We sell to people who build chip-making tools, and they keep asking for one ready-made gas line, a high-purity gas stick. It should bring argon, helium, nitrogen or oxygen down from 20.7 bar (300 psi) to anything up to 6.9 bar (100 psi), filter it, and have a hand valve for purging and sampling. They need 250 standard litres of nitrogen a minute. No rubber or grease may touch the gas, and no corner may be closed to the purge. Helium leakage must stay under 1e-9 atm cc/s, and the line must hold full supply pressure if the regulator fails open. It works between −10 and 71 °C.

It replaces a length of pipe, so it's 317.5 mm face to face, give or take 1.5. Both ends must take a 1/2 inch male face seal (7/8-14 thread). The purge port is a 1/4 inch male face seal, 9/16-18. Customers weld on their own gauges, for supply and outlet pressure, with 6.35 mm tube; a dead gauge has to come off with spanners. The cabinet gives us pairs of M5 screws 25.4 mm apart, and 160 mm from the regulator's mounting face to the top of its knob. Keep it under 2.5 kg as shipped, because one fitter holds it up while starting the screws. Gloved hands should need no more than 2 N m on a knob, and a careless 5 N m mustn't break anything. It goes out by ordinary courier and must arrive straight.

Plan on 1,200 a year at a factory cost under €850. We're a precision machining shop with a small cleanroom and two assemblers. There's about €20,000 for tooling in all, and materials must come from ordinary stockists, not special mill orders.

## Design

**What the pressures and hands ask for**

Three cases set the sizes. In normal use the regulator balances 6.9 bar. If its seat fails, 20.7 bar reaches everything downstream. A careless hand puts 5 N m on either knob. Purity rules out sliding rubber seals, so anything that moves through the gas boundary has to do it behind a metal diaphragm.

**A welded run, because the length is fixed**

Face-seal joints between the units would make the filter replaceable. But a pair of end glands takes 73 mm where the link tube between regulator and filter takes 31.5 mm. The extra 41.5 mm would have to come out of the 120 mm filter. Each joint also adds two glands, two nuts, a gasket and a leak path, which the cost aim doesn't allow. So the run is butt-welded, and only the ends, purge port and gauges have face seals.

The lengths add up as gland 36.5, regulator 55, link 31.5, filter 120, tee 38 and gland 36.5: 317.5 mm. The run is 12.7 mm tube with a 10.2 mm bore. Each welded port of the two bodies is a 2 mm stub of its tube's wall in a recess, so that equal walls melt together and no socket traps gas.

**Setting the outlet pressure**

A piston regulator would need a sliding seal in the gas, so I use a spring-loaded diaphragm. Its wave lies between 30 and 50 mm diameter, which gives about 1,257 mm² at the 40 mm mean. The range spring has 132 N/mm, and 8 mm of screw travel gives about 1,070 N.

The poppet spring takes 47 N, and supply pressure on the 8 mm seat takes 2.07 × 50 = 104 N. The highest setting is (1,070 − 47 − 104) / (1,257 − 50) = 0.76 MPa, or 7.6 bar.

A diaphragm a quarter wider would be less disturbed by the supply. Body and clamp ring, about 0.83 kg together, would grow with the area and add some 0.46 kg, taking the stick to about 2.6 kg. A spring of half the rate would set more finely, but 3.5 more coils, 8 mm more compression and 8 mm more knob travel add 33.5 mm to a 135 mm regulator. That breaks the 160 mm limit.

The poppet has a 45° cone and 0.6 mm lift, which opens about 10 mm². Its seat is PCTFE, which suits oxygen. The retainer screws home on a shoulder and squeezes the seat by 0.08 mm, so the assembler's torque doesn't decide the squeeze. A notch 1 mm wide and 1 mm deep crosses the retainer's face. Without it, the hairline gap round the seat would be closed to the purge. The backing plate can rise 0.5 mm, which lets the poppet follow its seat as that beds in.

The diaphragm is 0.15 mm hard-rolled C-22. Its wave stands away from the gas, so pressure stretches it. The bonnet clamps the rim under a land 0.4 mm wide. At 110 N m the M60 ring gives about 110 / (0.15 × 0.06) = 12 kN, or 190 MPa on the land.

**A purge valve that survives a hard hand**

A packed stem would put packing and grease in the gas, and a bellows has folds that are slow to purge. A domed foil does the job with a short stroke. It is 0.14 mm thick and 0.6 mm high, and 0.55 mm of stem travel shuts it on a PCTFE seat: just over half a turn.

The polyimide button has a 60 mm crown. Rolling the foil from its own 80 mm radius onto that costs about 193,000 × 0.07 × (1/80 + 1/60) / (1 − 0.3) = 560 MPa in bending, as it bends both ways at once. With stretching I estimate 790 MPa, still to be tested.

Nickel-cobalt foil would have more fatigue reserve but means a special order, so the foil is stock 301. The stem can go 0.08 mm further to shut a seat that has settled. Then the knob's brass insert lands on the bonnet and takes the excess force.

Until its base is bolted down, the valve hangs on the tee's branch, and 5 N m on its knob bends that tube. In 6.35 mm tube the stress would be 5,000 / 18.2 = 275 MPa, above the yield of annealed 316L. The 9.53 mm tube has 5,000 / 48.8 = 102 MPa.

**Filtering without a bypass**

Gas enters a bought porous 316L element, 16 × 60 mm, and leaves through its wall. The element is welded to the inlet cap, so nothing passes round its mouth. The 1.5 mm gap to the 19 mm shell has 82 mm², the same as the tube's bore.

**How the pieces are made**

Forging dies for two bodies and a tee would use up the tooling money at 1,200 a year. Bodies, glands and caps are therefore turned from 316L bar and milled, and the tee is milled from flat bar. That asks for straight drillings that meet and thread reliefs. The wetted bodies, glands, caps and tee are electropolished. The retainer, the nuts of the face seals and the valve stem are silver plated against galling.

Dry bonnets and rings are 303, which cuts faster. Seats, guide and button are turned from rod. Both foils are blanked and pressed, and the springs are coiled.

The tooling money goes into ABS knobs, because milling six flutes on 2,400 knobs a year is too much labour. Both knobs share one insert, lock nut and plug. Element, gaskets, lock nuts, thread cap and cable ties are bought.

**Building it in the right order**

The filter is welded up on its own before it joins the line. Each female nut goes over its gland before the gland is welded on. The whole line is welded while there is no plastic in it.

Next come guide, poppet spring, poppet, seat and retainer, then diaphragm, plate, range spring, button, bonnet and ring. The valve seat is crimped in, and foil, button, stem and bonnet follow. The valve is shut at 1 N m and its knob locked a twelfth of a turn short of the bonnet. Gauge glands go in last, before the leak test.

For the courier, four ties hold the line to a 287 mm aluminium angle. The end nuts travel slid back 18 mm.

**Check against the brief**

- Outlet pressure: up to 7.6 bar at full supply by calculation, but not yet shown under flow. 6.9 bar takes 984 of the spring's 1,070 N, so its tolerance and the drop at 250 l/min must be worked out.
- Flow: the seat passes over 1,500 l/min of nitrogen at full supply (10 mm², choked). The filter's pressure drop is to be tested.
- No rubber or grease in the gas: met. Only metal and PCTFE touch it, and the greased threads lie outside the clamped diaphragms.
- Oxygen: not shown by the seat's material alone. Cleaning, and the ignition risk of foils and porous filter at 20.7 bar, must be settled before release.
- No corner closed to the purge: missed in small places. The retainer's notch opens the regulator seat's gap and the space behind the retainer to the outlet side, and holes open the space under the poppet, but the hairline gap round the crimped valve seat stays closed. The gauge legs are dead ends and need pressure cycling. Before release, the regulator seat's lower face, which seals alone, must be leak tested. The buyer must also say whether pressure cycling will do for the crimped valve seat and the gauge legs.
- Leakage, and −10 to 71 °C: to be tested. The PCTFE seats will settle in the warm.
- Full supply pressure downstream: gas lifts the regulator's bonnet with 2.07 × 2,043 = 4.2 kN against 12 kN of clamping, and the 4 mm chamber wall has 13 MPa. The diaphragms are estimated at about 900 MPa and are to be tested.
- Length: 317.5 mm nominal. The tolerance leaves 0.2 mm of shrinkage for each of seven welds; to be tested.
- End, purge and gauge connections: met. The gauge glands come off once their nuts are unscrewed.
- Mounting: the M5 pairs are 25.4 mm apart on both bases, but the stand-offs aren't in the model yet. Their heights must be agreed with the buyer.
- Height: met, 136.5 mm of the 160 mm with the knob backed right out.
- Mass: met, about 2.15 kg with the splint, under 2.5 kg.
- Knob torque: met by calculation on the regulator, about 1.3 of the 2 N m at the highest setting (1,070 N at an effective 1.2 mm of thread slope and friction). The valve is set to shut at 1 N m; with a settled seat or full supply pressure under it, that is to be tested.
- Careless 5 N m: met in the branch tube, with 102 MPa against a yield of at least 170 MPa. The lock nuts and both knobs' stops are to be tested.
- Courier: to be tested.
- Materials from ordinary stockists: met for the bar and the 301 foil. The hard-rolled C-22 foil and the 23 × 19 mm shell tube are still to be confirmed.
- Cost and tooling: not costed. The welded run, bar stock and shared knob fittings serve them. Pieces and the two assemblers' hours must still be reckoned against €850, and moulds and press tools against €20,000.

Some weak spots stay open. The two bases lie 5.5 mm apart in height, so each needs its own stand-off. A clogged filter has to be cut out. The outlet rises about 0.04 bar for each bar the supply falls. At the valve's last 0.08 mm the foil's centre passes 0.03 mm below its rim, so its return from there must be proved.

design.py (build123d, millimetres) builds the pieces and their assembly, and ends with product, the parts list, where each made piece names the folder of its shop programs. Its other words: bodies: what moves as one, the first standing still; joins: how the copies of a body hold; joints: a tree, each at 0 in the pose drawn; after: joints that move first; holds_by: the pair that keeps a setting, or hand, or load; flexible: thin and springy; stops: copies that meet at the end of a range; followers: pushed along until they touch; springs: their two ends; order: each copy with the way it comes from, and how far; show: about six seconds of the product at work; stands: false if it is held, hung or bolted down; mounted: what a wall, door or bench holds; set: formed after fitting; bends: pressed aside as the other moves; in_place: wound, tied or threaded where it sits; yearly: how many are made in a year; spec: the ratings, loads, sizes and flows of such a product. Part 1 of 2:

FILE: design.py
"""High-purity gas stick: inlet, regulator, filter, tee with a purge valve, outlet; strapped to its shipping splint."""
from math import acos, atan2, cos, hypot, radians, sin, tan

from build123d import *


# Tube and face seals
TUBE, TUBE_BORE = 12.7, 10.2  # 1/2 inch tube
STUB, STUB_BORE = 6.35, 4.6  # 1/4 inch tube
BRANCH, BRANCH_BORE = 9.53, 7.7  # 3/8 inch tube, which bears a hand's torque on the valve
WELD_STUB, BODY_RECESS, BLOCK_RECESS = 2, 18, 15  # each port is a stub of its tube's wall in a recess, for a butt weld
EDGE = 0.3  # broken edges
BEAD_HIGH, BEAD_WIDE = 0.4, 1.4
HALF_THREAD, HALF_PITCH, HALF_BEAD = 22.23, 1.814, 14.5  # face seal 1/2, 7/8-14 UNF
HALF_HEAD, HALF_HEAD_END, HALF_NECK, HALF_NECK_END = 18.8, 5.2, 15.2, 27
FEMALE_AF, FEMALE_LONG, FEMALE_BACK, FEMALE_MOUTH = 27, 22.4, 15.5, 14.2
GASKET_LAND = 1.5  # the thread runs out here, and the plain core centres the gasket
QUARTER_THREAD, QUARTER_PITCH, QUARTER_BEAD = 14.29, 1.411, 7.85  # face seal 1/4, 9/16-18 UNF
QUARTER_HEAD, QUARTER_COLLAR, QUARTER_NECK, QUARTER_DEEP = 11.4, 12.65, 8.9, 12.7
PORT_CORE, PORT_TAPPED, PORT_CORE_DEEP, PORT_POCKET, PORT_LEAD = 12.9, 9.4, 11.6, 12.3, 0.5  # the pocket centres the gasket and takes a male's nose
NOSE, NOSE_LONG, MALE_HEX_AT, MALE_AF, MALE_RELIEF = 12.2, 4.8, 15.7, 15.875, 2.15
MALE_NUT_HEX, MALE_NUT_BORE, GAUGE_GLAND_LONG, GAUGE_NECK_END = 6.4, 9.1, 45, 25
GASKET, GASKET_BORE, GASKET_THICK = 11.9, 5.6, 0.7  # drawn before the beads bite into it
LEAK_HOLE = 1.5
NUT_BACK = FEMALE_LONG - FEMALE_MOUTH

# The run, along x from the regulator's axis
FACE_TO_FACE, INLET_X, TEE_X, FILTER_X = 317.5, 64, -198, -119  # from bead to bead
OUTLET_X = INLET_X - FACE_TO_FACE
NUT_SLID = 18  # both nuts are shipped slid back on their glands' necks, clear of the beads

# Regulator, heights from the run's axis toward the knob
BODY, BASE_Z, BODY_THREAD, BODY_THREAD_Z = 57, -16, 60, 10
BODY_PITCH, BODY_THREAD_END = 1.5, 22
RIM, RIM_Z, DIAPHRAGM_Z, CHAMBER, FLOOR_Z = 58, 27, 25, 50, 20
WELL, WELL_Z, RISER, RISER_AT = 12, -12, 9, 17.5  # poppet well and gas ways
GAUGE_Z, GAUGE_ANGLE = -4, 30
GAUGE_RISER, GAUGE_RISER_AT = 3, 11.5
MOUNT, MOUNT_SPAN, MOUNT_DEEP = 5, 25.4, 7  # M5 holes; each base goes on its own stand-off, which gives the nuts' spanners room
OUTLET_END, GAUGE_END = 13.5, 10.5  # where their drillings end
SEAT, SEAT_BORE, SEAT_THICK, SEAT_EDGE, LEDGE_Z = 15, 8, 2.5, 0.1, 11
SEAT_SQUEEZE = 0.08  # 3%, within the seat's spring, with the retainer home on its shoulder; half of it lies on each face
RETAINER, RETAINER_BORE, RETAINER_AF, RETAINER_HEX, RETAINER_RELIEF = 18, 9, 14, 3, 1.85
RETAINER_NOSE, RETAINER_NOSE_LONG, RETAINER_NOTCH, RETAINER_NOTCH_DEEP, PURGE_HOLE = 16.4, 2.5, 1, 1, 1.5
POPPET_NOSE, POPPET_HEAD, POPPET_SHANK, POPPET_SHOULDER_Z, LIFT = 4, 10, 4.5, 7.5, 0.6
GUIDE_LONG, GUIDE_SLOT, GUIDE_SLOT_DEEP, GUIDE_HOLE_AT = 7.5, 3, 1, 4.4
DIAPHRAGM, DIAPHRAGM_THICK, WAVE_HIGH, WAVE_BLEND, WAVE_ROOM = 56, 0.15, 1.2, 1, 2
LAND, LAND_HIGH = 51.4, 0.3  # the bonnet's narrow land, which seals the rim metal to metal
PLATE, PLATE_THICK, PLATE_FOOT, PLATE_RISE, SPIGOT, SPIGOT_LONG = 36, 4, 30, 0.5, 18.5, 4  # the rise lets the poppet follow its seat as that beds in
BUTTON, BUTTON_THICK, DIMPLE, DIMPLE_DEEP = 29, 3.5, 6, 5
RING, RING_Z, RING_TOP = 64, 12, 36.5
RING_LIP, RING_BORE, RING_RELIEF = 4, 58.4, 3.15
RING_AF, RING_FLAT_Z, RING_LEAK_Z, RING_TURNED = 61.2, 26, 30.5, 47
TOWER, VENT, VENT_Z = 37, 9.5, 48.5
TOWER_BORE, TOWER_TOP = 31, 91
SCREW, FINE, COLLAR, COLLAR_THICK, SCREW_RELIEF, TRAVEL = 10, 1, 13, 2.5, 2, 8  # M10 x 1; full travel gives 110% of the outlet rating
BACK_OFF = 1.5  # the screw backs off so far from the spring, so that the longest spring still lets the poppet shut
SLOT, SLOT_DEEP = 1.5, 2  # a screwdriver holds screw or stem while its knob is set and locked
RANGE_SPRING = dict(wire=5, outer=29, active_coils=3.5, free_length=44.6, fitted_length=44.5)  # 132 N/mm
POPPET_SPRING = dict(wire=1.2, outer=7.4, active_coils=6, free_length=15.7, fitted_length=POPPET_SHOULDER_Z - WELL_Z - GUIDE_LONG)
SEAT_Z, RETAINER_Z = LEDGE_Z - SEAT_SQUEEZE / 2, LEDGE_Z + SEAT_THICK - SEAT_SQUEEZE
PORT_AT = BODY / 2 - 1
GAUGE_BEAD_AT = BODY / 2 - QUARTER_DEEP
BONNET_Z = DIAPHRAGM_Z + DIAPHRAGM_THICK
SPRING_Z = BONNET_Z + PLATE_THICK
BUTTON_Z = SPRING_Z + RANGE_SPRING["fitted_length"]
SCREW_Z = BUTTON_Z + BUTTON_THICK - DIMPLE_DEEP
SCREW_TIP = DIMPLE_DEEP + 0.5
ROOF_Z = SCREW_Z + SCREW_TIP + COLLAR_THICK + BACK_OFF
INSERT_Z = TOWER_TOP + TRAVEL
END_GLAND_LONG = INLET_X - PORT_AT

# Knobs: six flutes, a cone toward the body
KNOB, KNOB_FOOT, KNOB_ROUND, FLUTES, FLUTE_R, FLUTE_ROOT, DRAFT = 53, 44, 1.8, 6, 10, 43.8, 1
KNOB_Z, KNOB_LONG, KNOB_CONE, KNOB_TURNED = 68.5, 50.5, 18, 13
KNOB_BORE, KNOB_ROOM, FLUTE_WALL, KNOB_WEB, HUB, HUB_ROUND = 40, 47, 3.1, 2.5, 21.5, 1
INSERT, INSERT_LONG, INSERT_FLANGE, INSERT_FLANGE_THICK = 16, 10, 19, 1.5
WEB, PLUG_THICK, PLUG_LEDGE, PLUG_PLAY, PLUG_NOTCH = 38.8, 2.5, 0.6, 0.15, (4, 3, 6)
LEG_WIDE, LEG_ROOT, LEG_TIP, BARB, BARB_LEAD = 8, 1.6, 1.2, 0.7, 1.4
LOCK_AF, LOCK_THICK = 16, 5
LEAN, KNOB_WEB_Z = tan(radians(DRAFT)), INSERT_Z + INSERT_FLANGE_THICK - KNOB_Z
WEB_DEEP, LEG_AT = KNOB_LONG - KNOB_WEB_Z, WEB / 2 + PLUG_PLAY
OVER_INSERT = INSERT_LONG + LOCK_THICK + 1
BARB_Z = -WEB_DEEP - BARB * tan(radians(30)) - 0.1

# Filter, lengths from its middle
SHELL, FILTER_AF, FILTER_HEX_AT, FILTER_HEX_LONG, FILTER_END, FILTER_TURNED = 23, 23.8, 32.5, 11, 45, 25
INLET_SEAM, OUTLET_SEAM, FILTER_STUB_END = 30, 22.5, 60
SHELL_BORE, ELEMENT, ELEMENT_BORE, ELEMENT_LONG, ELEMENT_SPIGOT = 19, 16, 13, 60, 3

# Tee and purge valve, valve heights from its ports toward the knob
TEE, TEE_BRANCH = 16, 14
VALVE_UP = 53
TEE_ARM = TEE_X - OUTLET_X - END_GLAND_LONG
BLOCK, BLOCK_BAR, BLOCK_HALF = 28.5, 35, 10.5
VALVE_NECK, VALVE_NUT_Z = 22.4, 13.5
VALVE_THREAD, VALVE_THREAD_END, LIP_Z, LIP_WIDE = 24, 20, 21, 0.5
PILOT, PILOT_TOP = 22.6, 22.5  # the collar that centres diaphragm and bonnet
VALVE_CHAMBER, VALVE_FLOOR_Z, VALVE_WAY, VALVE_WAY_AT = 19.6, 18.5, 4.2, 7.4
BOSS, BOSS_Z, GROOVE_Z, CRIMP_Z = 10.3, 20.7, 19, 20.1  # the seat's groove; its outer wall is crimped over the seat's cone
VALVE_IN_END, VALVE_OUT_END, WELD_BORE_DEEP = -1, 6, 3  # where the ports' drillings end
VALVE_SEAT, VALVE_SEAT_BORE, VALVE_SEAT_TOP, VALVE_SEAT_EDGE = 9.5, 6, 8.6, 0.2
STROKE, VALVE_SQUEEZE = 0.55, 0.05  # 7.6 mm2 open over the seat; the seat ends the stroke, squeezed 2%
FOLLOW_UP = 0.08  # the stem can go so much further, to shut a seat that has settled
DOME_DISC, DOME, DOME_THICK, CROWN = 21, 0.6, 0.14, 60  # the foil rolls on the button's crown at 790 MPa, and lifts with 10 N to spare under vacuum
BACKING = 7  # degrees; the bonnet's cone backs the foil, which has 880 MPa at the inlet's pressure
VALVE_BUTTON, VALVE_BUTTON_THICK, STEM_HEAD, STEM_HEAD_LONG, STEM_RECESS = 10, 4, 13, 5, 3
VALVE_NUT, VALVE_NUT_TOP, VALVE_NUT_AF, VALVE_FLAT_Z, VALVE_FLAT_END, VALVE_NUT_TURNED = 30, 33, 27, 17.5, 30.5, 20
VALVE_FLANGE_TOP, VALVE_BARREL, VALVE_VENT_Z = 25.5, 19, 27
PANEL_THREAD = 16  # M16 x 1 for a panel nut
VALVE_KNOB_Z, VALVE_KNOB_LONG, VALVE_KNOB_CONE, VALVE_KNOB_TURNED = 43, 26, 11, 48
VALVE_INSERT_Z = VALVE_KNOB_Z + VALVE_KNOB_LONG - WEB_DEEP - INSERT_FLANGE_THICK
PANEL_END = VALVE_INSERT_Z - STROKE - FOLLOW_UP  # the insert stops on it, and takes a hard hand's force off seat and diaphragm
PURGE_TIP, PURGE_HEX = 35.5, 3.5
CAP, CAP_LONG = 16.5, 16
CAP_BORE, CAP_WALL = 14, 1  # it stretches over the thread's crests
VALVE_SEAT_Z = LIP_Z + DOME - STROKE + (VALVE_SEAT_BORE / 2 + VALVE_SEAT_EDGE) ** 2 / (2 * CROWN) + VALVE_SQUEEZE
VALVE_BONNET_Z = LIP_Z + DOME_THICK
VALVE_BUTTON_Z = VALVE_BONNET_Z + DOME
STEM_Z = VALVE_BUTTON_Z + VALVE_BUTTON_THICK - STEM_RECESS
SCREW_LONG, STEM_LONG = INSERT_Z + OVER_INSERT - SCREW_Z, VALVE_INSERT_Z + OVER_INSERT - STEM_Z

# Shipping splint and ties
SPLINT, SPLINT_WALL, SPLINT_FROM, SPLINT_TO, SPLINT_DROP = 30, 3, -227, 60, 5
TIE_WIDE, TIE_THICK, TIE_HEAD, TUBE_TIES, FILTER_TIE = 3.6, 1.2, (6.2, 4.6, 6.4), (33, -50, -181), -122
FILTER_TIE_HEAD = 90  # it lies underneath
RUN_Z = RING / 2


def rod(d, z0, z1, mode=Mode.ADD):
    with Locations((0, 0, (z0 + z1) / 2)):
        Cylinder(d / 2, abs(z1 - z0), mode=mode)


def bore(d, z0, z1):
    rod(d, z0, z1, Mode.SUBTRACT)


def radial(angle, z):
    """The plane whose z points away from the axis at that angle and height."""
    return Plane((0, 0, z), (0, 0, 1), (cos(radians(angle)), sin(radians(angle)), 0))


def cross_hole(d, angle, z, r0, r1):
    with Locations(radial(angle, z).offset((r0 + r1) / 2)):
        Cylinder(d / 2, r1 - r0, mode=Mode.SUBTRACT)


def rounds(piece, *circles):
    """The round edges on the axis that are given as (diameter, height)."""
    edges = piece.edges().filter_by(GeomType.CIRCLE)
    return [e for e in edges for d, z in circles if abs(2 * e.radius - d) < 1e-3 and (e.arc_center - (0, 0, z)).length < 1e-3]


def bevel(piece, size, *circles):
    chamfer(rounds(piece, *circles), size)


def hexagon(af, z0, z1, ends=(1, 1), slope=0.58):
    """A hexagon with its corners turned off at the chosen ends."""
    corner, r = af / cos(radians(30)) / 2, af / 2 - 0.2
    run = [(corner + 0.1 - r) * slope * end for end in ends]
    with BuildPart() as nut:
        with BuildSketch(Plane.XY.offset(z0)):
            RegularPolygon(corner, 6)
        extrude(amount=z1 - z0)
        with BuildSketch(Plane.XZ):
            Polygon((0, z0), (r, z0), (corner + 0.1, z0 + run[0]), (corner + 0.1, z1 - run[1]), (r, z1), (0, z1), align=None)
        revolve(mode=Mode.INTERSECT)
    return nut.part


def bead(d):
    """A face seal's round bead, with its crest on z = 0 and its foot above."""
    with BuildPart() as ring:
        with BuildSketch(Plane.XZ):
            with BuildLine():
                arc = ThreePointArc(((d - BEAD_WIDE) / 2, BEAD_HIGH), (d / 2, 0), ((d + BEAD_WIDE) / 2, BEAD_HIGH))
                Line(arc @ 1, arc @ 0)
            make_face()
        revolve()
    return ring.part


def sleeve(d, inside, long):
    with BuildPart() as tube:
        rod(d, 0, long)
        bore(inside, 0, long)
    return tube.part


def weld_stub(tube, recess, angle, end):
    """Frees a stub for a tube to butt on, with its end at that radius."""
    cross_hole(recess, angle, 0, end - WELD_STUB, BODY)
    with Locations(radial(angle, 0)):
        rod(tube, end - WELD_STUB, end)


def driver_slot(top):
    with Locations((0, 0, top)):
        Box(2 * SCREW, SLOT, 2 * SLOT_DEEP, mode=Mode.SUBTRACT)


# Regulator

def port_end():
    """The end of a gauge port, from its lead-in to its floor; z = 0 is the bead's crest."""
    lead_z = QUARTER_DEEP - PORT_CORE_DEEP
    with BuildPart() as room:
        rod(PORT_POCKET, -BEAD_HIGH, lead_z)
        bevel(room, EDGE, (PORT_POCKET, -BEAD_HIGH))
        rod(PORT_CORE, lead_z, QUARTER_DEEP)
        with Locations((0, 0, lead_z)):
            Cone(PORT_POCKET / 2, PORT_CORE / 2, PORT_LEAD, align=(Align.CENTER, Align.CENTER, Align.MAX))
        add(Rot(180, 0, 0) * bead(QUARTER_BEAD), mode=Mode.SUBTRACT)
    return room.part


def make_regulator_body():
    with BuildPart() as body:
        rod(BODY, BASE_Z, BODY_THREAD_Z)
        rod(BODY_THREAD, BODY_THREAD_Z, BODY_THREAD_END)
        rod(RIM, BODY_THREAD_END, RIM_Z)
        bore(DIAPHRAGM + 0.1, DIAPHRAGM_Z, RIM_Z)
        bore(CHAMBER, FLOOR_Z, DIAPHRAGM_Z)
        bore(RETAINER, RETAINER_Z, FLOOR_Z)
        bore(SEAT + 0.05, LEDGE_Z, FLOOR_Z)
        bore(WELL, WELL_Z, LEDGE_Z)
        bevel(body, 0.7, (BODY_THREAD, BODY_THREAD_Z), (BODY_THREAD, BODY_THREAD_END))
        bevel(body, 1.5, (BODY, BASE_Z))
        bevel(body, EDGE, (CHAMBER, DIAPHRAGM_Z))
        bevel(body, SEAT_EDGE, (WELL, LEDGE_Z))
        for angle, inward in ((0, 0), (180, OUTLET_END)):  # inlet to the well, outlet to its riser
            weld_stub(TUBE, BODY_RECESS, angle, PORT_AT)
            cross_hole(TUBE_BORE, angle, 0, inward, BODY)
        for angle, inward in ((90 - GAUGE_ANGLE, 0), (90 + GAUGE_ANGLE, GAUGE_END)):  # face seal 1/4 female
            cross_hole(QUARTER_THREAD, angle, GAUGE_Z, BODY / 2 - PORT_TAPPED, BODY)
            add(radial(angle, GAUGE_Z).offset(GAUGE_BEAD_AT) * port_end(), mode=Mode.SUBTRACT)
            cross_hole(STUB_BORE, angle, GAUGE_Z, inward, BODY)
        with Locations((-RISER_AT, 0)):
            bore(RISER, 0, FLOOR_Z)
        with PolarLocations(GAUGE_RISER_AT, 1, 90 + GAUGE_ANGLE):
            bore(GAUGE_RISER, GAUGE_Z, FLOOR_Z)
        with PolarLocations(MOUNT_SPAN / 2, 2, 90):
            bore(MOUNT, BASE_Z, BASE_Z + MOUNT_DEEP)
            bore(MOUNT - 0.8, BASE_Z, BASE_Z + MOUNT_DEEP + 2)
    return body.part


def make_poppet_guide():
    with BuildPart() as guide:
        rod(WELL - 0.08, 0, GUIDE_LONG)  # the poppet spring holds it on the well's floor
        bore(POPPET_SHANK, 0, GUIDE_LONG)
        bevel(guide, EDGE, (WELL - 0.08, 0), (POPPET_SHANK, GUIDE_LONG))
        Box(WELL, GUIDE_SLOT, 2 * GUIDE_SLOT_DEEP, mode=Mode.SUBTRACT)  # slot and holes let the purge gas under the poppet's foot
        with PolarLocations(GUIDE_HOLE_AT, 2):
            bore(PURGE_HOLE, 0, GUIDE_LONG)
    return guide.part


def make_poppet():
    """Its origin is where the 45 degree cone meets the seat's edge."""
    shank, foot, top = POPPET_SHANK - 0.05, WELL_Z + LIFT - SEAT_Z, DIAPHRAGM_Z - SEAT_Z
    cone_from, cone_to = (SEAT_BORE - POPPET_HEAD) / 2, (SEAT_BORE - POPPET_NOSE) / 2
    with BuildPart() as poppet:
        rod(shank, foot, cone_from)
        rod(POPPET_HEAD, POPPET_SHOULDER_Z - SEAT_Z, cone_from)
        with Locations((0, 0, (cone_from + cone_to) / 2)):
            Cone(POPPET_HEAD / 2, POPPET_NOSE / 2, cone_to - cone_from)
        rod(POPPET_NOSE, cone_to, top)
        bevel(poppet, EDGE, (shank, foot), (POPPET_NOSE, top))
    return poppet.part


def make_regulator_seat():
    with BuildPart() as seat:
        add(sleeve(SEAT, SEAT_BORE, SEAT_THICK))
        bevel(seat, SEAT_EDGE, (SEAT, 0))
    return seat.part


def make_seat_retainer():
    long = FLOOR_Z - RETAINER_Z
    with BuildPart() as retainer:
        rod(RETAINER_NOSE, 0, RETAINER_NOSE_LONG)
        rod(RETAINER, RETAINER_NOSE_LONG, long)
        bevel(retainer, 0.6, (RETAINER, RETAINER_NOSE_LONG), (RETAINER, long))
        add(hexagon(RETAINER_AF, long, long + RETAINER_HEX, (0, 1)))
        bore(RETAINER_BORE, 0, long + RETAINER_HEX)
        Box(RETAINER, RETAINER_NOTCH, 2 * RETAINER_NOTCH_DEEP, mode=Mode.SUBTRACT)  # opens the seat's gap and the thread's relief to the stream
    return retainer.part


def disc(line, thick):
    """A pressed disc of even thickness over the line of its underside."""
    with BuildPart() as pressing:
        with BuildSketch(Plane.XZ):
            with BuildLine():
                add([line, line.moved(Pos(0, thick))])
                for end in (line @ 0, line @ 1):
                    Line(end, end + (0, thick))
            make_face()
        revolve()
    return pressing.part


def diaphragm_line():
    """The wave stands away from the gas, so that pressure stretches it: 600 MPa at full lift, 900 at the inlet's pressure."""
    inner, outer = PLATE_FOOT / 2, CHAMBER / 2
    with BuildLine() as line:
        Line((0, 0), (inner, 0))
        ThreePointArc((inner, 0), ((inner + outer) / 2, WAVE_HIGH), (outer, 0))
        Line((outer, 0), (DIAPHRAGM / 2, 0))
        fillet(line.vertices().sort_by(Axis.X)[1:-1], WAVE_BLEND)
    return line.wire()


def make_regulator_diaphragm():
    return disc(diaphragm_line(), DIAPHRAGM_THICK)


def make_backing_plate():
    with BuildPart() as plate:
        rod(PLATE_FOOT, 0, WAVE_ROOM)
        rod(PLATE, WAVE_ROOM, PLATE_THICK)
        rod(SPIGOT, PLATE_THICK, PLATE_THICK + SPIGOT_LONG)
        bevel(plate, 0.5, (PLATE_FOOT, 0), (PLATE, PLATE_THICK), (SPIGOT, PLATE_THICK + SPIGOT_LONG))
    return plate.part


def make_spring(spring):
    return sleeve(spring["outer"], spring["outer"] - 2 * spring["wire"], spring["fitted_length"])


def make_spring_button():
    with BuildPart() as button:
        rod(BUTTON, 0, BUTTON_THICK)
        rod(SPIGOT, -SPIGOT_LONG, 0)
        bore(DIMPLE, BUTTON_THICK - DIMPLE_DEEP, BUTTON_THICK)
        bevel(button, 0.5, (BUTTON, BUTTON_THICK), (SPIGOT, -SPIGOT_LONG))
    return button.part


def make_bonnet():
    flange, top = RING_TOP - RING_LIP - BONNET_Z, TOWER_TOP - BONNET_Z
    with BuildPart() as bonnet:
        rod(LAND, 0, LAND_HIGH)
        rod(DIAPHRAGM, LAND_HIGH, flange)
        rod(TOWER, flange, top)
        bore(CHAMBER, 0, WAVE_ROOM)
        bore(PLATE + 0.2, 0, PLATE_THICK + PLATE_RISE)  # its roof stops the plate
        bore(TOWER_BORE, 0, ROOF_Z - BONNET_Z)
        bore(SCREW, 0, top)
        bevel(bonnet, EDGE, (DIAPHRAGM, LAND_HIGH), (DIAPHRAGM, flange), (CHAMBER, 0))
        bevel(bonnet, 1, (TOWER, top))
        cross_hole(VENT, 90, VENT_Z - BONNET_Z, 0, TOWER)
    return bonnet.part


def make_clamp_ring():
    top = RING_TOP - RING_Z
    with BuildPart() as ring:
        rod(RING, 0, top)
        bore(BODY_THREAD, 0, BODY_THREAD_END - RING_Z + RING_RELIEF)
        bore(RING_BORE, 0, RIM_Z + 0.5 - RING_Z)
        bore(DIAPHRAGM + 0.4, 0, top - RING_LIP)
        bore(TOWER + 0.4, 0, top)
        bevel(ring, 0.6, (RING, 0))
        bevel(ring, 1, (RING, top))
        bevel(ring, EDGE, (TOWER + 0.4, top), (TOWER + 0.4, top - RING_LIP))
        with Locations((0, 0, RING_FLAT_Z - RING_Z)), PolarLocations(RING_AF / 2, 2):  # spanner flats
            Box(RING, RING, RING, align=(Align.MIN, Align.CENTER, Align.MIN), mode=Mode.SUBTRACT)
        cross_hole(LEAK_HOLE, 0, RING_LEAK_Z - RING_Z, TOWER / 2 + 1, RING)
    return ring.part


def make_adjusting_screw():
    collar_top = SCREW_TIP + COLLAR_THICK
    with BuildPart() as screw:
        rod(DIMPLE - 0.1, 0, SCREW_TIP)
        rod(COLLAR, SCREW_TIP, collar_top)  # stops the screw from coming out
        rod(SCREW - 1.5 * FINE, collar_top, collar_top + SCREW_RELIEF)
        rod(SCREW, collar_top + SCREW_RELIEF, SCREW_LONG)
        bevel(screw, 0.6, (DIMPLE - 0.1, 0), (SCREW, SCREW_LONG))
        driver_slot(SCREW_LONG)
    return screw.part


def drafted(d, z0, z1, mode=Mode.ADD, opening=False):
    """A moulded round of diameter d at z0 that narrows, or opens, toward z1."""
    far = d / 2 + abs(z1 - z0) * LEAN * (1 if opening else -1)
    with Locations((0, 0, (z0 + z1) / 2)):
        Cone(*((d / 2, far) if z1 > z0 else (far, d / 2)), abs(z1 - z0), mode=mode)


def knob_room(long, cone):
    """The room that is cored from the top, an even wall inside the flutes."""
    floor = 0.3 * cone
    with BuildPart() as room:
        drafted(KNOB_ROOM, long, cone)
        with Locations((0, 0, (floor + cone) / 2)):
            Cone(KNOB_BORE / 2 + 1.2, KNOB_ROOM / 2 - (long - cone) * LEAN, cone - floor)
        with PolarLocations(FLUTE_ROOT / 2 + FLUTE_R, FLUTES):
            drafted(2 * (FLUTE_R + FLUTE_WALL), long, 0, Mode.SUBTRACT, opening=True)
    return room.part


def fluted_knob(long, cone):
    """The mould parts where the cone ends."""
    web_z = long - WEB_DEEP
    hub_top = web_z + INSERT_LONG - INSERT_FLANGE_THICK
    with BuildPart() as knob:
        drafted(KNOB, cone, long)
        fillet(knob.edges().group_by(Axis.Z)[-1], KNOB_ROUND)
        with Locations((0, 0, cone / 2)):
            Cone(KNOB_FOOT / 2, KNOB / 2, cone)
        with PolarLocations(FLUTE_ROOT / 2 + FLUTE_R, FLUTES):
            for end in (0, long):
                drafted(2 * FLUTE_R, cone, end, Mode.SUBTRACT, opening=True)
        add(knob_room(long, cone), mode=Mode.SUBTRACT)
        drafted(KNOB_BORE, 0, web_z, Mode.SUBTRACT)
        drafted(WEB, web_z, web_z + KNOB_WEB)
        drafted(HUB, web_z + KNOB_WEB, hub_top)
        fillet(rounds(knob, (HUB, web_z + KNOB_WEB)), HUB_ROUND)
        bore(INSERT, web_z, hub_top)
        add(Pos(0, 0, long) * plug_blank(PLUG_LEDGE), mode=Mode.SUBTRACT)
    return knob.part


def plug_blank(grow):
    """The fluted outline of the plug and of its seat, hanging from z = 0."""
    with BuildPart() as blank:
        drafted(KNOB_ROOM + 2 * grow, 0, -PLUG_THICK)
        with PolarLocations(FLUTE_ROOT / 2 + FLUTE_R, FLUTES):
            drafted(2 * (FLUTE_R + FLUTE_WALL - grow), 0, -PLUG_THICK, Mode.SUBTRACT, opening=True)
    return blank.part


def make_regulator_knob():
    return fluted_knob(KNOB_LONG, KNOB_CONE)


def make_regulator_insert():
    with BuildPart() as insert:
        rod(INSERT_FLANGE, 0, INSERT_FLANGE_THICK)
        rod(INSERT, 0, INSERT_LONG)  # knurled
        bore(SCREW, 0, INSERT_LONG)
    return insert.part


def make_lock_nut():
    with BuildPart() as nut:
        add(hexagon(LOCK_AF, 0, LOCK_THICK))
        bore(SCREW, 0, LOCK_THICK)
    return nut.part


def make_knob_plug():
    """It lies flush in either knob, and its two legs hook under the web"""
    with BuildPart() as plug:
        add(plug_blank(PLUG_LEDGE - PLUG_PLAY))
        with BuildSketch(Plane.YZ):
            Polygon((LEG_AT, -PLUG_THICK), (LEG_AT, -WEB_DEEP - 0.1), (LEG_AT - BARB, BARB_Z), (LEG_AT + 0.2, BARB_Z - BARB_LEAD),
                    (LEG_AT + LEG_TIP, BARB_Z - BARB_LEAD), (LEG_AT + LEG_ROOT, -PLUG_THICK), align=None)
            mirror(about=Plane.YZ)
        extrude(amount=LEG_WIDE / 2, both=True)
        with Locations((0, KNOB_ROOM / 2, 0)):  # a blade goes through this notch to pry it out
            Box(*PLUG_NOTCH, mode=Mode.SUBTRACT)
    return plug.part


# Face seals and tubes

def make_end_gland():
    """Face seal 1/2."""
    with BuildPart() as gland:
        rod(HALF_HEAD, BEAD_HIGH, HALF_HEAD_END)
        rod(HALF_NECK, HALF_HEAD_END, HALF_NECK_END)
        rod(TUBE, HALF_NECK_END, END_GLAND_LONG)
        bore(TUBE_BORE, 0, END_GLAND_LONG)
        bevel(gland, EDGE, (HALF_HEAD, BEAD_HIGH))
        bevel(gland, 1, (HALF_NECK, HALF_NECK_END))
        add(bead(HALF_BEAD))
    return gland.part


def make_female_nut():
    """Face seal 1/2 female; z = 0 is the bead's crest when the nut is drawn forward."""
    with BuildPart() as nut:
        add(hexagon(FEMALE_AF, -FEMALE_MOUTH, NUT_BACK))
        bore(HALF_THREAD, -FEMALE_MOUTH, -GASKET_LAND)
        bore(HALF_THREAD - HALF_PITCH * 1.08, -GASKET_LAND, HALF_HEAD_END)
        bore(FEMALE_BACK, 0, NUT_BACK)
        bevel(nut, EDGE, (HALF_THREAD, -FEMALE_MOUTH), (FEMALE_BACK, NUT_BACK), (FEMALE_BACK, HALF_HEAD_END))
        for angle in (90, 270):
            cross_hole(LEAK_HOLE, angle, 0, 0, FEMALE_AF)
    return nut.part


def make_gauge_gland():
    """Face seal 1/4; the tube stub stays open until the fitter welds a gauge on."""
    with BuildPart() as gland:
        rod(QUARTER_HEAD, BEAD_HIGH, NOSE_LONG)
        rod(QUARTER_COLLAR, NOSE_LONG - 1.5, NOSE_LONG)
        rod(QUARTER_NECK, NOSE_LONG, GAUGE_NECK_END)
        rod(STUB, GAUGE_NECK_END, GAUGE_GLAND_LONG)
        bore(STUB_BORE, 0, GAUGE_GLAND_LONG)
        bevel(gland, 1, (QUARTER_NECK, GAUGE_NECK_END))
        add(bead(QUARTER_BEAD))
    return gland.part


def male_thread(piece):
    """The 9/16-18 thread of a face seal 1/4 male and its relief, measured from the bead."""
    rod(NOSE, NOSE_LONG, MALE_HEX_AT)
    rod(QUARTER_THREAD, NOSE_LONG, MALE_HEX_AT - MALE_RELIEF)
    bevel(piece, 0.8, (QUARTER_THREAD, NOSE_LONG))


def make_male_nut():
    with BuildPart() as nut:
        male_thread(nut)
        add(hexagon(MALE_AF, MALE_HEX_AT, MALE_HEX_AT + MALE_NUT_HEX))
        bore(MALE_NUT_BORE, 0, MALE_HEX_AT + MALE_NUT_HEX)
        bevel(nut, EDGE, (MALE_NUT_BORE, NOSE_LONG), (MALE_NUT_BORE, MALE_HEX_AT + MALE_NUT_HEX))
    return nut.part


def make_purge_end():
    """Face seal 1/4 male."""
    foot = PURGE_TIP - BLOCK / 2
    with BuildPart() as end:
        male_thread(end)
        rod(NOSE, BEAD_HIGH, NOSE_LONG)
        add(hexagon(MALE_AF, MALE_HEX_AT, MALE_HEX_AT + PURGE_HEX))
        rod(BRANCH, MALE_HEX_AT + PURGE_HEX, foot)
        bore(STUB_BORE, 0, foot)
        bore(BRANCH_BORE, foot - WELD_BORE_DEEP, foot)
        bevel(end, EDGE, (NOSE, BEAD_HIGH))
        add(bead(QUARTER_BEAD))
    return end.part


def make_cap():
    with BuildPart() as cap:
        rod(CAP, -CAP_WALL, CAP_LONG - CAP_WALL)
        fillet(cap.edges().group_by(Axis.Z)[0], CAP_WALL)
        bore(CAP_BORE, 0, CAP_LONG)
    return cap.part


def make_gasket():
    return sleeve(GASKET, GASKET_BORE, GASKET_THICK)


def make_link_tube():
    return sleeve(TUBE, TUBE_BORE, -PORT_AT - FILTER_X - FILTER_STUB_END)


def make_branch_tube():
    return sleeve(BRANCH, BRANCH_BORE, VALVE_UP - TEE_BRANCH - BLOCK / 2)


def make_tee():
    """The run lies along z, the branch along x."""
    with BuildPart() as tee:
        Box(TEE, TEE, TEE)
        rod(TUBE, -TEE_ARM, TEE_ARM)
        with Locations(radial(0, 0)):
            rod(BRANCH, 0, TEE_BRANCH)
        bore(TUBE_BORE, -TEE_ARM, TEE_ARM)
        cross_hole(BRANCH_BORE, 0, 0, 0, TEE_BRANCH)
    return tee.part


# Filter

def filter_cap(piece, seam):
    """The outside of an end cap; z is measured from the filter's middle."""
    rod(SHELL, seam, FILTER_END)
    rod(TUBE, FILTER_END, FILTER_STUB_END)
    bevel(piece, 1, (SHELL, FILTER_END))
    add(hexagon(FILTER_AF, FILTER_HEX_AT, FILTER_HEX_AT + FILTER_HEX_LONG, slope=1.6))


def make_filter_inlet_cap():
    with BuildPart() as cap:
        filter_cap(cap, INLET_SEAM)
        rod(ELEMENT_BORE - 0.05, INLET_SEAM - ELEMENT_SPIGOT, INLET_SEAM)
        bore(TUBE_BORE, 0, FILTER_STUB_END)
    return cap.part


def make_filter_outlet_cap():
    with BuildPart() as cap:
        filter_cap(cap, OUTLET_SEAM)
        bore(SHELL_BORE, 0, FILTER_HEX_AT + FILTER_HEX_LONG / 2)
        bore(TUBE_BORE, 0, FILTER_STUB_END)
    return cap.part


def make_filter_shell():
    return sleeve(SHELL, SHELL_BORE, INLET_SEAM + OUTLET_SEAM)


def make_filter_element():
    with BuildPart() as element:
        rod(ELEMENT, 0, ELEMENT_LONG)
        bore(ELEMENT_BORE, 0, ELEMENT_LONG - (ELEMENT - ELEMENT_BORE) / 2)
    return element.part


# Purge valve

def make_valve_body(crimped=True):
    with BuildPart() as body:
        rod(BLOCK_BAR, -BLOCK_HALF, BLOCK_HALF)
        rod(VALVE_NECK, BLOCK_HALF, VALVE_NUT_Z)
        rod(VALVE_THREAD, VALVE_NUT_Z, LIP_Z)
        bevel(body, (VALVE_THREAD - PILOT) / 2, (VALVE_THREAD, LIP_Z))
        rod(PILOT, LIP_Z, PILOT_TOP)
        Box(BLOCK, BLOCK, 2 * PILOT_TOP, mode=Mode.INTERSECT)
        bore(DOME_DISC + 0.1, LIP_Z, PILOT_TOP)
        bore(VALVE_CHAMBER, VALVE_FLOOR_Z, LIP_Z)
        rod(VALVE_SEAT_BORE, VALVE_FLOOR_Z, BOSS_Z)
        rod(BOSS, VALVE_FLOOR_Z, GROOVE_Z)
        lean = crimped * (VALVE_SEAT - VALVE_SEAT_TOP) / 2 * (BOSS_Z - CRIMP_Z) / (VALVE_SEAT_Z - CRIMP_Z)
        inner, outer = VALVE_SEAT / 2, BOSS / 2
        with BuildSketch(Plane.XZ):
            Polygon((inner, GROOVE_Z), (outer, GROOVE_Z), (outer, CRIMP_Z), (outer - lean, BOSS_Z), (inner - lean, BOSS_Z), (inner, CRIMP_Z), align=None)
        revolve()
        bore(VALVE_WAY, 0, LIP_Z)
        with Locations((0, VALVE_WAY_AT)):
            bore(VALVE_WAY, 0, VALVE_FLOOR_Z)
        for angle, inward in ((270, VALVE_IN_END), (90, VALVE_OUT_END)):  # from the tee, to the purge port
            weld_stub(BRANCH, BLOCK_RECESS, angle, BLOCK / 2)
            cross_hole(BRANCH_BORE, angle, 0, BLOCK / 2 - WELD_BORE_DEEP, BLOCK)
            cross_hole(STUB_BORE, angle, 0, inward, BLOCK)
        with PolarLocations(MOUNT_SPAN / 2, 2, 45):
            bore(MOUNT, -BLOCK_HALF, MOUNT_DEEP - BLOCK_HALF)
            bore(MOUNT - 0.8, -BLOCK_HALF, MOUNT_DEEP + 2 - BLOCK_HALF)
    return body.part


def make_valve_seat():
    foot, high = CRIMP_Z - GROOVE_Z, VALVE_SEAT_Z - GROOVE_Z
    with BuildPart() as seat:
        rod(VALVE_SEAT, 0, foot)
        with Locations((0, 0, (foot + high) / 2)):
            Cone(VALVE_SEAT / 2, VALVE_SEAT_TOP / 2, high - foot)
        bore(VALVE_SEAT_BORE, 0, high)
        bevel(seat, VALVE_SEAT_EDGE, (VALVE_SEAT, 0), (VALVE_SEAT_BORE, 0), (VALVE_SEAT_BORE, high))
    return seat.part


def dome_line():
    with BuildLine() as line:
        TangentArc((0, DOME), (VALVE_CHAMBER / 2, 0), tangent=(1, 0))
        Line((VALVE_CHAMBER / 2, 0), (DOME_DISC / 2, 0))
    return line.wire()


def make_valve_diaphragm():
    return disc(dome_line(), DOME_THICK)


def make_valve_button():
    d = VALVE_BUTTON - 0.1
    with BuildPart() as button:
        rod(d, 0, VALVE_BUTTON_THICK)
        bevel(button, EDGE, (d, VALVE_BUTTON_THICK))
        with BuildSketch(Plane.XZ):
            with BuildLine():
                crown = TangentArc((0, 0), (d / 2 - EDGE, (d / 2 - EDGE) ** 2 / (2 * CROWN)), tangent=(1, 0))
                Polyline(crown @ 1, crown @ 1 + (EDGE, EDGE), (d / 2, -1), (0, -1), (0, 0))
            make_face()
        revolve(mode=Mode.SUBTRACT)
    return button.part


def make_valve_stem():
    with BuildPart() as stem:
        rod(STEM_HEAD - 0.1, 0, STEM_HEAD_LONG)
        rod(SCREW - 1.5 * FINE, STEM_HEAD_LONG, STEM_HEAD_LONG + SCREW_RELIEF)
        rod(SCREW, STEM_HEAD_LONG + SCREW_RELIEF, STEM_LONG)
        bore(VALVE_BUTTON, 0, STEM_RECESS)
        bevel(stem, 0.6, (SCREW, STEM_LONG))
        bevel(stem, EDGE, (STEM_HEAD - 0.1, STEM_HEAD_LONG))
        driver_slot(STEM_LONG)
    return stem.part


def make_valve_bonnet():
    spigot, flange, barrel, top = (z - VALVE_BONNET_Z for z in (PILOT_TOP + 0.5, VALVE_FLANGE_TOP, VALVE_NUT_TOP, PANEL_END))
    with BuildPart() as bonnet:
        rod(DOME_DISC, 0, spigot)
        rod(VALVE_NECK, spigot, flange)
        rod(VALVE_BARREL, flange, barrel - SCREW_RELIEF)
        rod(PANEL_THREAD - 1.5 * FINE, flange, barrel)
        rod(PANEL_THREAD, barrel, top)
        Cone(VALVE_CHAMBER / 2, 0, VALVE_CHAMBER / 2 * tan(radians(BACKING)), align=(Align.CENTER, Align.CENTER, Align.MIN), mode=Mode.SUBTRACT)
        bore(STEM_HEAD, 0, STEM_Z + STEM_HEAD_LONG - VALVE_BONNET_Z)  # its roof stops the stem
        bore(SCREW, 0, top)
        bevel(bonnet, (DOME_DISC - VALVE_CHAMBER) / 2 - LIP_WIDE, (DOME_DISC, 0))  # a narrow lip seals the rim
        bevel(bonnet, 0.6, (PANEL_THREAD, top))
        bevel(bonnet, EDGE, (VALVE_NECK, flange))
        cross_hole(LEAK_HOLE, 270, VALVE_VENT_Z - VALVE_BONNET_Z, 0, VALVE_BARREL)
    return bonnet.part


def make_valve_nut():
    top, lip = VALVE_NUT_TOP - VALVE_NUT_Z, VALVE_FLANGE_TOP - VALVE_NUT_Z
    with BuildPart() as nut:
        rod(VALVE_NUT, 0, top)
        bore(VALVE_THREAD, 0, VALVE_THREAD_END - VALVE_NUT_Z + SCREW_RELIEF)
        bore(VALVE_THREAD - FINE * 1.08, 0, lip)
        bore(VALVE_BARREL + 0.4, 0, top)
        bevel(nut, 0.5, (VALVE_NUT, 0), (VALVE_NUT, top))
        bevel(nut, EDGE, (VALVE_BARREL + 0.4, lip))
        with Locations((0, 0, VALVE_FLAT_Z - VALVE_NUT_Z)), PolarLocations(VALVE_NUT_AF / 2, 2):  # spanner flats
            Box(VALVE_NUT, VALVE_NUT, VALVE_FLAT_END - VALVE_FLAT_Z, align=(Align.MIN, Align.CENTER, Align.MIN), mode=Mode.SUBTRACT)
        cross_hole(LEAK_HOLE, 270, VALVE_VENT_Z - VALVE_NUT_Z, 0, VALVE_NUT)
    return nut.part


def make_valve_knob():
    return fluted_knob(VALVE_KNOB_LONG, VALVE_KNOB_CONE)


# Shipping

def make_splint():
    with BuildPart() as splint:
        with BuildSketch(Plane.YZ):
            Rectangle(SPLINT, SPLINT_WALL, align=Align.MIN)
            Rectangle(SPLINT_WALL, SPLINT, align=Align.MIN)
        extrude(amount=SPLINT_TO - SPLINT_FROM)
    return splint.part


def make_tie(d, head_turned=0):
    """A cable tie drawn round the splint and a round of diameter d at the origin."""
    y, z, r = -BASE_Z, -SPLINT_DROP, d / 2
    corners = [(y, z), (y + SPLINT, z), (y + SPLINT, z + SPLINT_WALL), (y + SPLINT_WALL, z + SPLINT), (y, z + SPLINT)][r > SPLINT_DROP:]
    turns = [atan2(v, u) + side * acos(r / hypot(u, v)) for (u, v), side in ((corners[-1], 1), (corners[0], -1))]
    upper, lower = ((r * cos(a), r * sin(a)) for a in turns)
    with BuildPart() as tie:
        with BuildSketch(Plane.YZ) as strap:
            with BuildLine():
                Polyline(lower, *corners, upper)
                ThreePointArc(upper, (-r, 0), lower)
            bundle = make_face()
            offset(amount=TIE_THICK)
            add(bundle, mode=Mode.SUBTRACT)
        extrude(amount=TIE_WIDE / 2, both=True)
        with Locations(Rot(head_turned, 0, 0) * Pos(0, -r - (TIE_THICK + TIE_HEAD[1]) / 2, 0)):
            Box(*TIE_HEAD)
    return tie.part


def on_regulator(z, turned=0):
    return Location((0, -z, RUN_Z), (90, 0, turned))


def on_valve(z, turned=0):
    return Location((TEE_X, -z, RUN_Z + VALVE_UP), (90, 0, turned))


def on_run(x, way, turned=0):
    return Location((x, 0, RUN_Z), (0, 90 * way, turned))


def on_gauge(side, r):
    return Location((0, -GAUGE_Z, RUN_Z), (0, side * GAUGE_ANGLE, 0)) * Pos(0, 0, r)

if __name__ == "__main__":
    end_gland, female_nut, tube_tie = make_end_gland(), make_female_nut(), make_tie(TUBE)
    gasket, gauge_gland, male_nut, knob_plug = make_gasket(), make_gauge_gland(), make_male_nut(), make_knob_plug()
    insert, lock_nut = make_regulator_insert(), make_lock_nut()
    purge = Location((TEE_X, 0, RUN_Z + VALVE_UP + PURGE_TIP), (180, 0, 0))
    assembly = Compound(children=[
        on_regulator(0) * make_regulator_body(),  # Regulator body-1
        on_regulator(WELL_Z) * make_poppet_guide(),  # Poppet guide-1
        on_regulator(WELL_Z + GUIDE_LONG) * make_spring(POPPET_SPRING),  # Poppet spring-1
        on_regulator(SEAT_Z) * make_poppet(),  # Poppet-1
        on_regulator(SEAT_Z) * make_regulator_seat(),  # Regulator seat-1
        on_regulator(RETAINER_Z) * make_seat_retainer(),  # Seat retainer-1
        on_regulator(DIAPHRAGM_Z) * make_regulator_diaphragm(),  # Regulator diaphragm-1
        on_regulator(BONNET_Z) * make_backing_plate(),  # Backing plate-1
        on_regulator(SPRING_Z) * make_spring(RANGE_SPRING),  # Range spring-1
        on_regulator(BUTTON_Z) * make_spring_button(),  # Spring button-1
        on_regulator(BONNET_Z) * make_bonnet(),  # Bonnet-1
        on_regulator(RING_Z, 90 + RING_TURNED) * make_clamp_ring(),  # Clamp ring-1
        on_regulator(SCREW_Z) * make_adjusting_screw(),  # Adjusting screw-1
        on_regulator(KNOB_Z, KNOB_TURNED) * make_regulator_knob(),  # Regulator knob-1
        on_regulator(INSERT_Z) * insert,  # Regulator insert-1
        on_regulator(INSERT_Z + INSERT_LONG) * lock_nut,  # Lock nut-1
        on_regulator(KNOB_Z + KNOB_LONG, KNOB_TURNED) * knob_plug,  # Knob plug-1
        *[on_gauge(side, GAUGE_BEAD_AT) * gasket for side in (1, -1)],  # Gasket
        *[on_gauge(side, GAUGE_BEAD_AT + GASKET_THICK) * gauge_gland for side in (1, -1)],  # Gauge gland
        *[on_gauge(side, GAUGE_BEAD_AT + GASKET_THICK) * Rot(0, 0, 30) * male_nut for side in (1, -1)],  # Male nut
        on_run(INLET_X, -1) * end_gland,  # End gland-1
        on_run(INLET_X - NUT_SLID, -1) * female_nut,  # Female nut-1
        on_run(OUTLET_X, 1) * end_gland,  # End gland-2
        on_run(OUTLET_X + NUT_SLID, 1) * female_nut,  # Female nut-2
        on_run(-PORT_AT, -1) * make_link_tube(),  # Link tube-1
        on_run(FILTER_X, 1, 30 + FILTER_TURNED) * make_filter_inlet_cap(),  # Filter inlet cap-1
        on_run(FILTER_X + INLET_SEAM, -1) * make_filter_element(),  # Filter element-1
        on_run(FILTER_X + INLET_SEAM, -1) * make_filter_shell(),  # Filter shell-1
        on_run(FILTER_X, -1, 30 - FILTER_TURNED) * make_filter_outlet_cap(),  # Filter outlet cap-1
        on_run(TEE_X, -1) * make_tee(),  # Tee-1
        Pos(TEE_X, 0, RUN_Z + TEE_BRANCH) * make_branch_tube(),  # Branch tube-1
        on_valve(0) * make_valve_body(),  # Valve body-1
        purge * make_purge_end(),  # Purge end-1
        purge * make_cap(),  # Cap-1
        on_valve(GROOVE_Z) * make_valve_seat(),  # Valve seat-1
        on_valve(LIP_Z) * make_valve_diaphragm(),  # Valve diaphragm-1
        on_valve(VALVE_BUTTON_Z) * make_valve_button(),  # Valve button-1
        on_valve(STEM_Z) * make_valve_stem(),  # Valve stem-1
        on_valve(VALVE_BONNET_Z, VALVE_NUT_TURNED) * make_valve_bonnet(),  # Valve bonnet-1
        on_valve(VALVE_NUT_Z, VALVE_NUT_TURNED) * make_valve_nut(),  # Valve nut-1
        on_valve(VALVE_KNOB_Z, VALVE_KNOB_TURNED) * make_valve_knob(),  # Valve knob-1
        on_valve(VALVE_INSERT_Z) * insert,  # Valve insert-1
        on_valve(VALVE_INSERT_Z + INSERT_LONG) * lock_nut,  # Lock nut-2
        on_valve(VALVE_KNOB_Z + VALVE_KNOB_LONG, VALVE_KNOB_TURNED) * knob_plug,  # Knob plug-2
        Pos(SPLINT_FROM, -BASE_Z, RUN_Z - SPLINT_DROP) * make_splint(),  # Splint-1
        *[Pos(x, 0, RUN_Z) * tube_tie for x in TUBE_TIES],  # Tube tie
        Pos(FILTER_TIE, 0, RUN_Z) * make_tie(SHELL, FILTER_TIE_HEAD),  # Filter tie-1
    ])


def made(name, material, finish="stainless", **more):
    return {name: {"folder": name.lower().replace(" ", "_"), "material": material, "finish": finish, **more}}


def thread(male, d, pitch, z0, z1):
    return {"male": male, "d": d, "pitch": pitch, "from": [0, 0, z0], "to": [0, 0, z1]}


def gauge_way(side):
    return [side * sin(radians(GAUGE_ANGLE)), 0, cos(radians(GAUGE_ANGLE))]


def gauge_point(side, r):
    return list(on_gauge(side, r).position)


def put(copy, way, travel):
    return {"put": [copy], "from": way, "travel": travel}


WETTED, DRY = "stainless steel 316L", "stainless steel 303"
RIGHT, LEFT, FRONT, BACK, UP = [1, 0, 0], [-1, 0, 0], [0, -1, 0], [0, 1, 0], [0, 0, 1]
INLET_BAR, OUTLET_BAR, FILTER_BAR = 20.7, 6.9, 207
REGULATOR_AT, VALVE_AT = [0, 0, RUN_Z], [TEE_X, 0, RUN_Z + VALVE_UP]
OFF, FULL_SET, SHUT, HARD_SHUT = (360 * way / FINE for way in (-BACK_OFF, TRAVEL, STROKE, STROKE + FOLLOW_UP))
MALE = thread(True, QUARTER_THREAD, QUARTER_PITCH, NOSE_LONG, MALE_HEX_AT - MALE_RELIEF)
PORTS = [{"male": False, "d": QUARTER_THREAD, "pitch": QUARTER_PITCH, "from": list(radial(a, GAUGE_Z).offset(BODY / 2).origin),
          "to": list(radial(a, GAUGE_Z).offset(BODY / 2 - PORT_TAPPED).origin)} for a in (90 - GAUGE_ANGLE, 90 + GAUGE_ANGLE)]
TIE = {"bought": "cable tie 3.6 x 200, nylon, 180 N", "material": "pa66", "finish": "natural white nylon", "grams": 0.96, "flexible": True}

product = {
    "name": "High-purity gas stick with regulator, filter and purge valve",
    "yearly": 1200,
    "pieces": {
        **made("Regulator body", WETTED, threads=[thread(True, BODY_THREAD, BODY_PITCH, BODY_THREAD_Z, BODY_THREAD_END),
                                                  thread(False, RETAINER, FINE, RETAINER_Z + RETAINER_RELIEF, FLOOR_Z), *PORTS]),
        **made("Poppet guide", "PCTFE", "white plastic"),
        **made("Poppet spring", "stainless steel 316"),
        **made("Poppet", WETTED),
        **made("Regulator seat", "PCTFE", "white plastic"),
        **made("Seat retainer", WETTED, "silver", threads=[thread(True, RETAINER, FINE, RETAINER_NOSE_LONG, FLOOR_Z - RETAINER_Z)]),
        **made("Regulator diaphragm", "nickel alloy C-22", flexible=True),  # the foil is hard-rolled, to a yield of 1200 MPa
        **made("Backing plate", DRY),
        **made("Range spring", "spring steel", "blackened steel"),
        **made("Spring button", "brass C360", "brass"),
        **made("Bonnet", DRY, threads=[thread(False, SCREW, FINE, ROOF_Z - BONNET_Z, TOWER_TOP - BONNET_Z)]),
        **made("Clamp ring", DRY, threads=[thread(False, BODY_THREAD, BODY_PITCH, 0, BODY_THREAD_END - RING_Z)]),
        **made("Adjusting screw", "alloy steel 42CrMo4", "zinc steel", threads=[thread(True, SCREW, FINE, SCREW_TIP + COLLAR_THICK + SCREW_RELIEF, SCREW_LONG)]),
        **made("Regulator knob", "ABS", "black plastic"),
        **made("Regulator insert", "brass C360", "brass", threads=[thread(False, SCREW, FINE, 0, INSERT_LONG)]),
        "Lock nut": {"bought": "ISO4035 M10x1"},  # sold in fine pitch as ISO 8675
        **made("Knob plug", "ABS", "black plastic"),
        "Gasket": {"bought": "metal seal gasket 1/4 face seal", "material": "stainless steel 316", "finish": "stainless", "grams": 0.48},
        **made("Gauge gland", WETTED),
        **made("Male nut", "stainless steel 316", "silver", threads=[MALE]),
        **made("End gland", WETTED),
        **made("Female nut", "stainless steel 316", "silver", threads=[thread(False, HALF_THREAD, HALF_PITCH, -FEMALE_MOUTH, -GASKET_LAND)]),
        **made("Link tube", WETTED),
        **made("Filter inlet cap", WETTED),
        "Filter element": {"bought": "porous sintered 316L filter element 16 x 60, 3 nm", "material": WETTED, "finish": "grey steel", "grams": 20},
        **made("Filter shell", WETTED),
        **made("Filter outlet cap", WETTED),
        **made("Tee", WETTED),
        **made("Branch tube", WETTED),
        **made("Valve body", WETTED, set=True, threads=[thread(True, VALVE_THREAD, FINE, VALVE_NUT_Z, VALVE_THREAD_END)]),
        **made("Purge end", WETTED, threads=[MALE]),
        "Cap": {"bought": "push-on thread protection cap 9/16 x 16", "material": "LDPE", "finish": "#d8222a plastic", "grams": 0.9, "flexible": True},
        **made("Valve seat", "PCTFE", "white plastic"),
        **made("Valve diaphragm", "stainless spring steel 301", flexible=True),
        **made("Valve button", "polyimide", "brown plastic"),
        **made("Valve stem", DRY, "silver", threads=[thread(True, SCREW, FINE, STEM_HEAD_LONG + SCREW_RELIEF, STEM_LONG)]),
        **made("Valve bonnet", DRY, threads=[thread(False, SCREW, FINE, STEM_Z + STEM_HEAD_LONG - VALVE_BONNET_Z, PANEL_END - VALVE_BONNET_Z)]),
        **made("Valve nut", DRY, threads=[thread(False, VALVE_THREAD, FINE, 0, VALVE_THREAD_END - VALVE_NUT_Z)]),
        **made("Valve knob", "ABS", "black plastic"),
        **made("Valve insert", "brass C360", "brass", folder="regulator_insert", threads=[thread(False, SCREW, FINE, 0, INSERT_LONG)]),
        **made("Splint", "aluminium 6063-T6", "aluminium"),
        "Tube tie": TIE,
        "Filter tie": TIE,
    },
    "bodies": {  # only the diaphragms' middles move, their rims stay clamped
        "stick": ["Regulator body-1"],
        "regulator knob": ["Adjusting screw-1", "Regulator insert-1", "Regulator knob-1", "Lock nut-1", "Knob plug-1"],
        "spring button": ["Spring button-1"],
        "plate": ["Backing plate-1", "Regulator diaphragm-1"],
        "poppet": ["Poppet-1"],
        "valve knob": ["Valve stem-1", "Valve insert-1", "Valve knob-1", "Lock nut-2", "Knob plug-2"],
        "valve button": ["Valve button-1", "Valve diaphragm-1"],
        "inlet nut": ["Female nut-1"],
        "outlet nut": ["Female nut-2"],
    },
    "joins": [
        *[[a + "-1", b + "-1", "weld"] for a, b in (  # butt welds right through the wall, without filler, under argon: orbital, and by laser at the bodies
            ("End gland", "Regulator body"), ("Link tube", "Regulator body"), ("Filter inlet cap", "Link tube"), ("Filter element", "Filter inlet cap"),
            ("Filter shell", "Filter inlet cap"), ("Filter outlet cap", "Filter shell"), ("Tee", "Filter outlet cap"), ("Branch tube", "Tee"),
            ("Valve body", "Branch tube"), ("Purge end", "Valve body"))],
        ["End gland-2", "Tee-1", "weld"],
        ["Regulator knob-1", "Regulator insert-1", "overmould"],
        ["Knob plug-1", "Regulator knob-1", "snap"],
        ["Valve seat-1", "Valve body-1", "crimp"],
        ["Valve knob-1", "Valve insert-1", "overmould"],
        ["Knob plug-2", "Valve knob-1", "snap"],
        ["Cap-1", "Purge end-1", "press"],
        *[[tie, held, "tie"] for tie, round_ in (("Tube tie-1", "End gland-1"), ("Tube tie-2", "Link tube-1"), ("Tube tie-3", "Tee-1"),
                                                 ("Filter tie-1", "Filter shell-1")) for held in (round_, "Splint-1")],
    ],
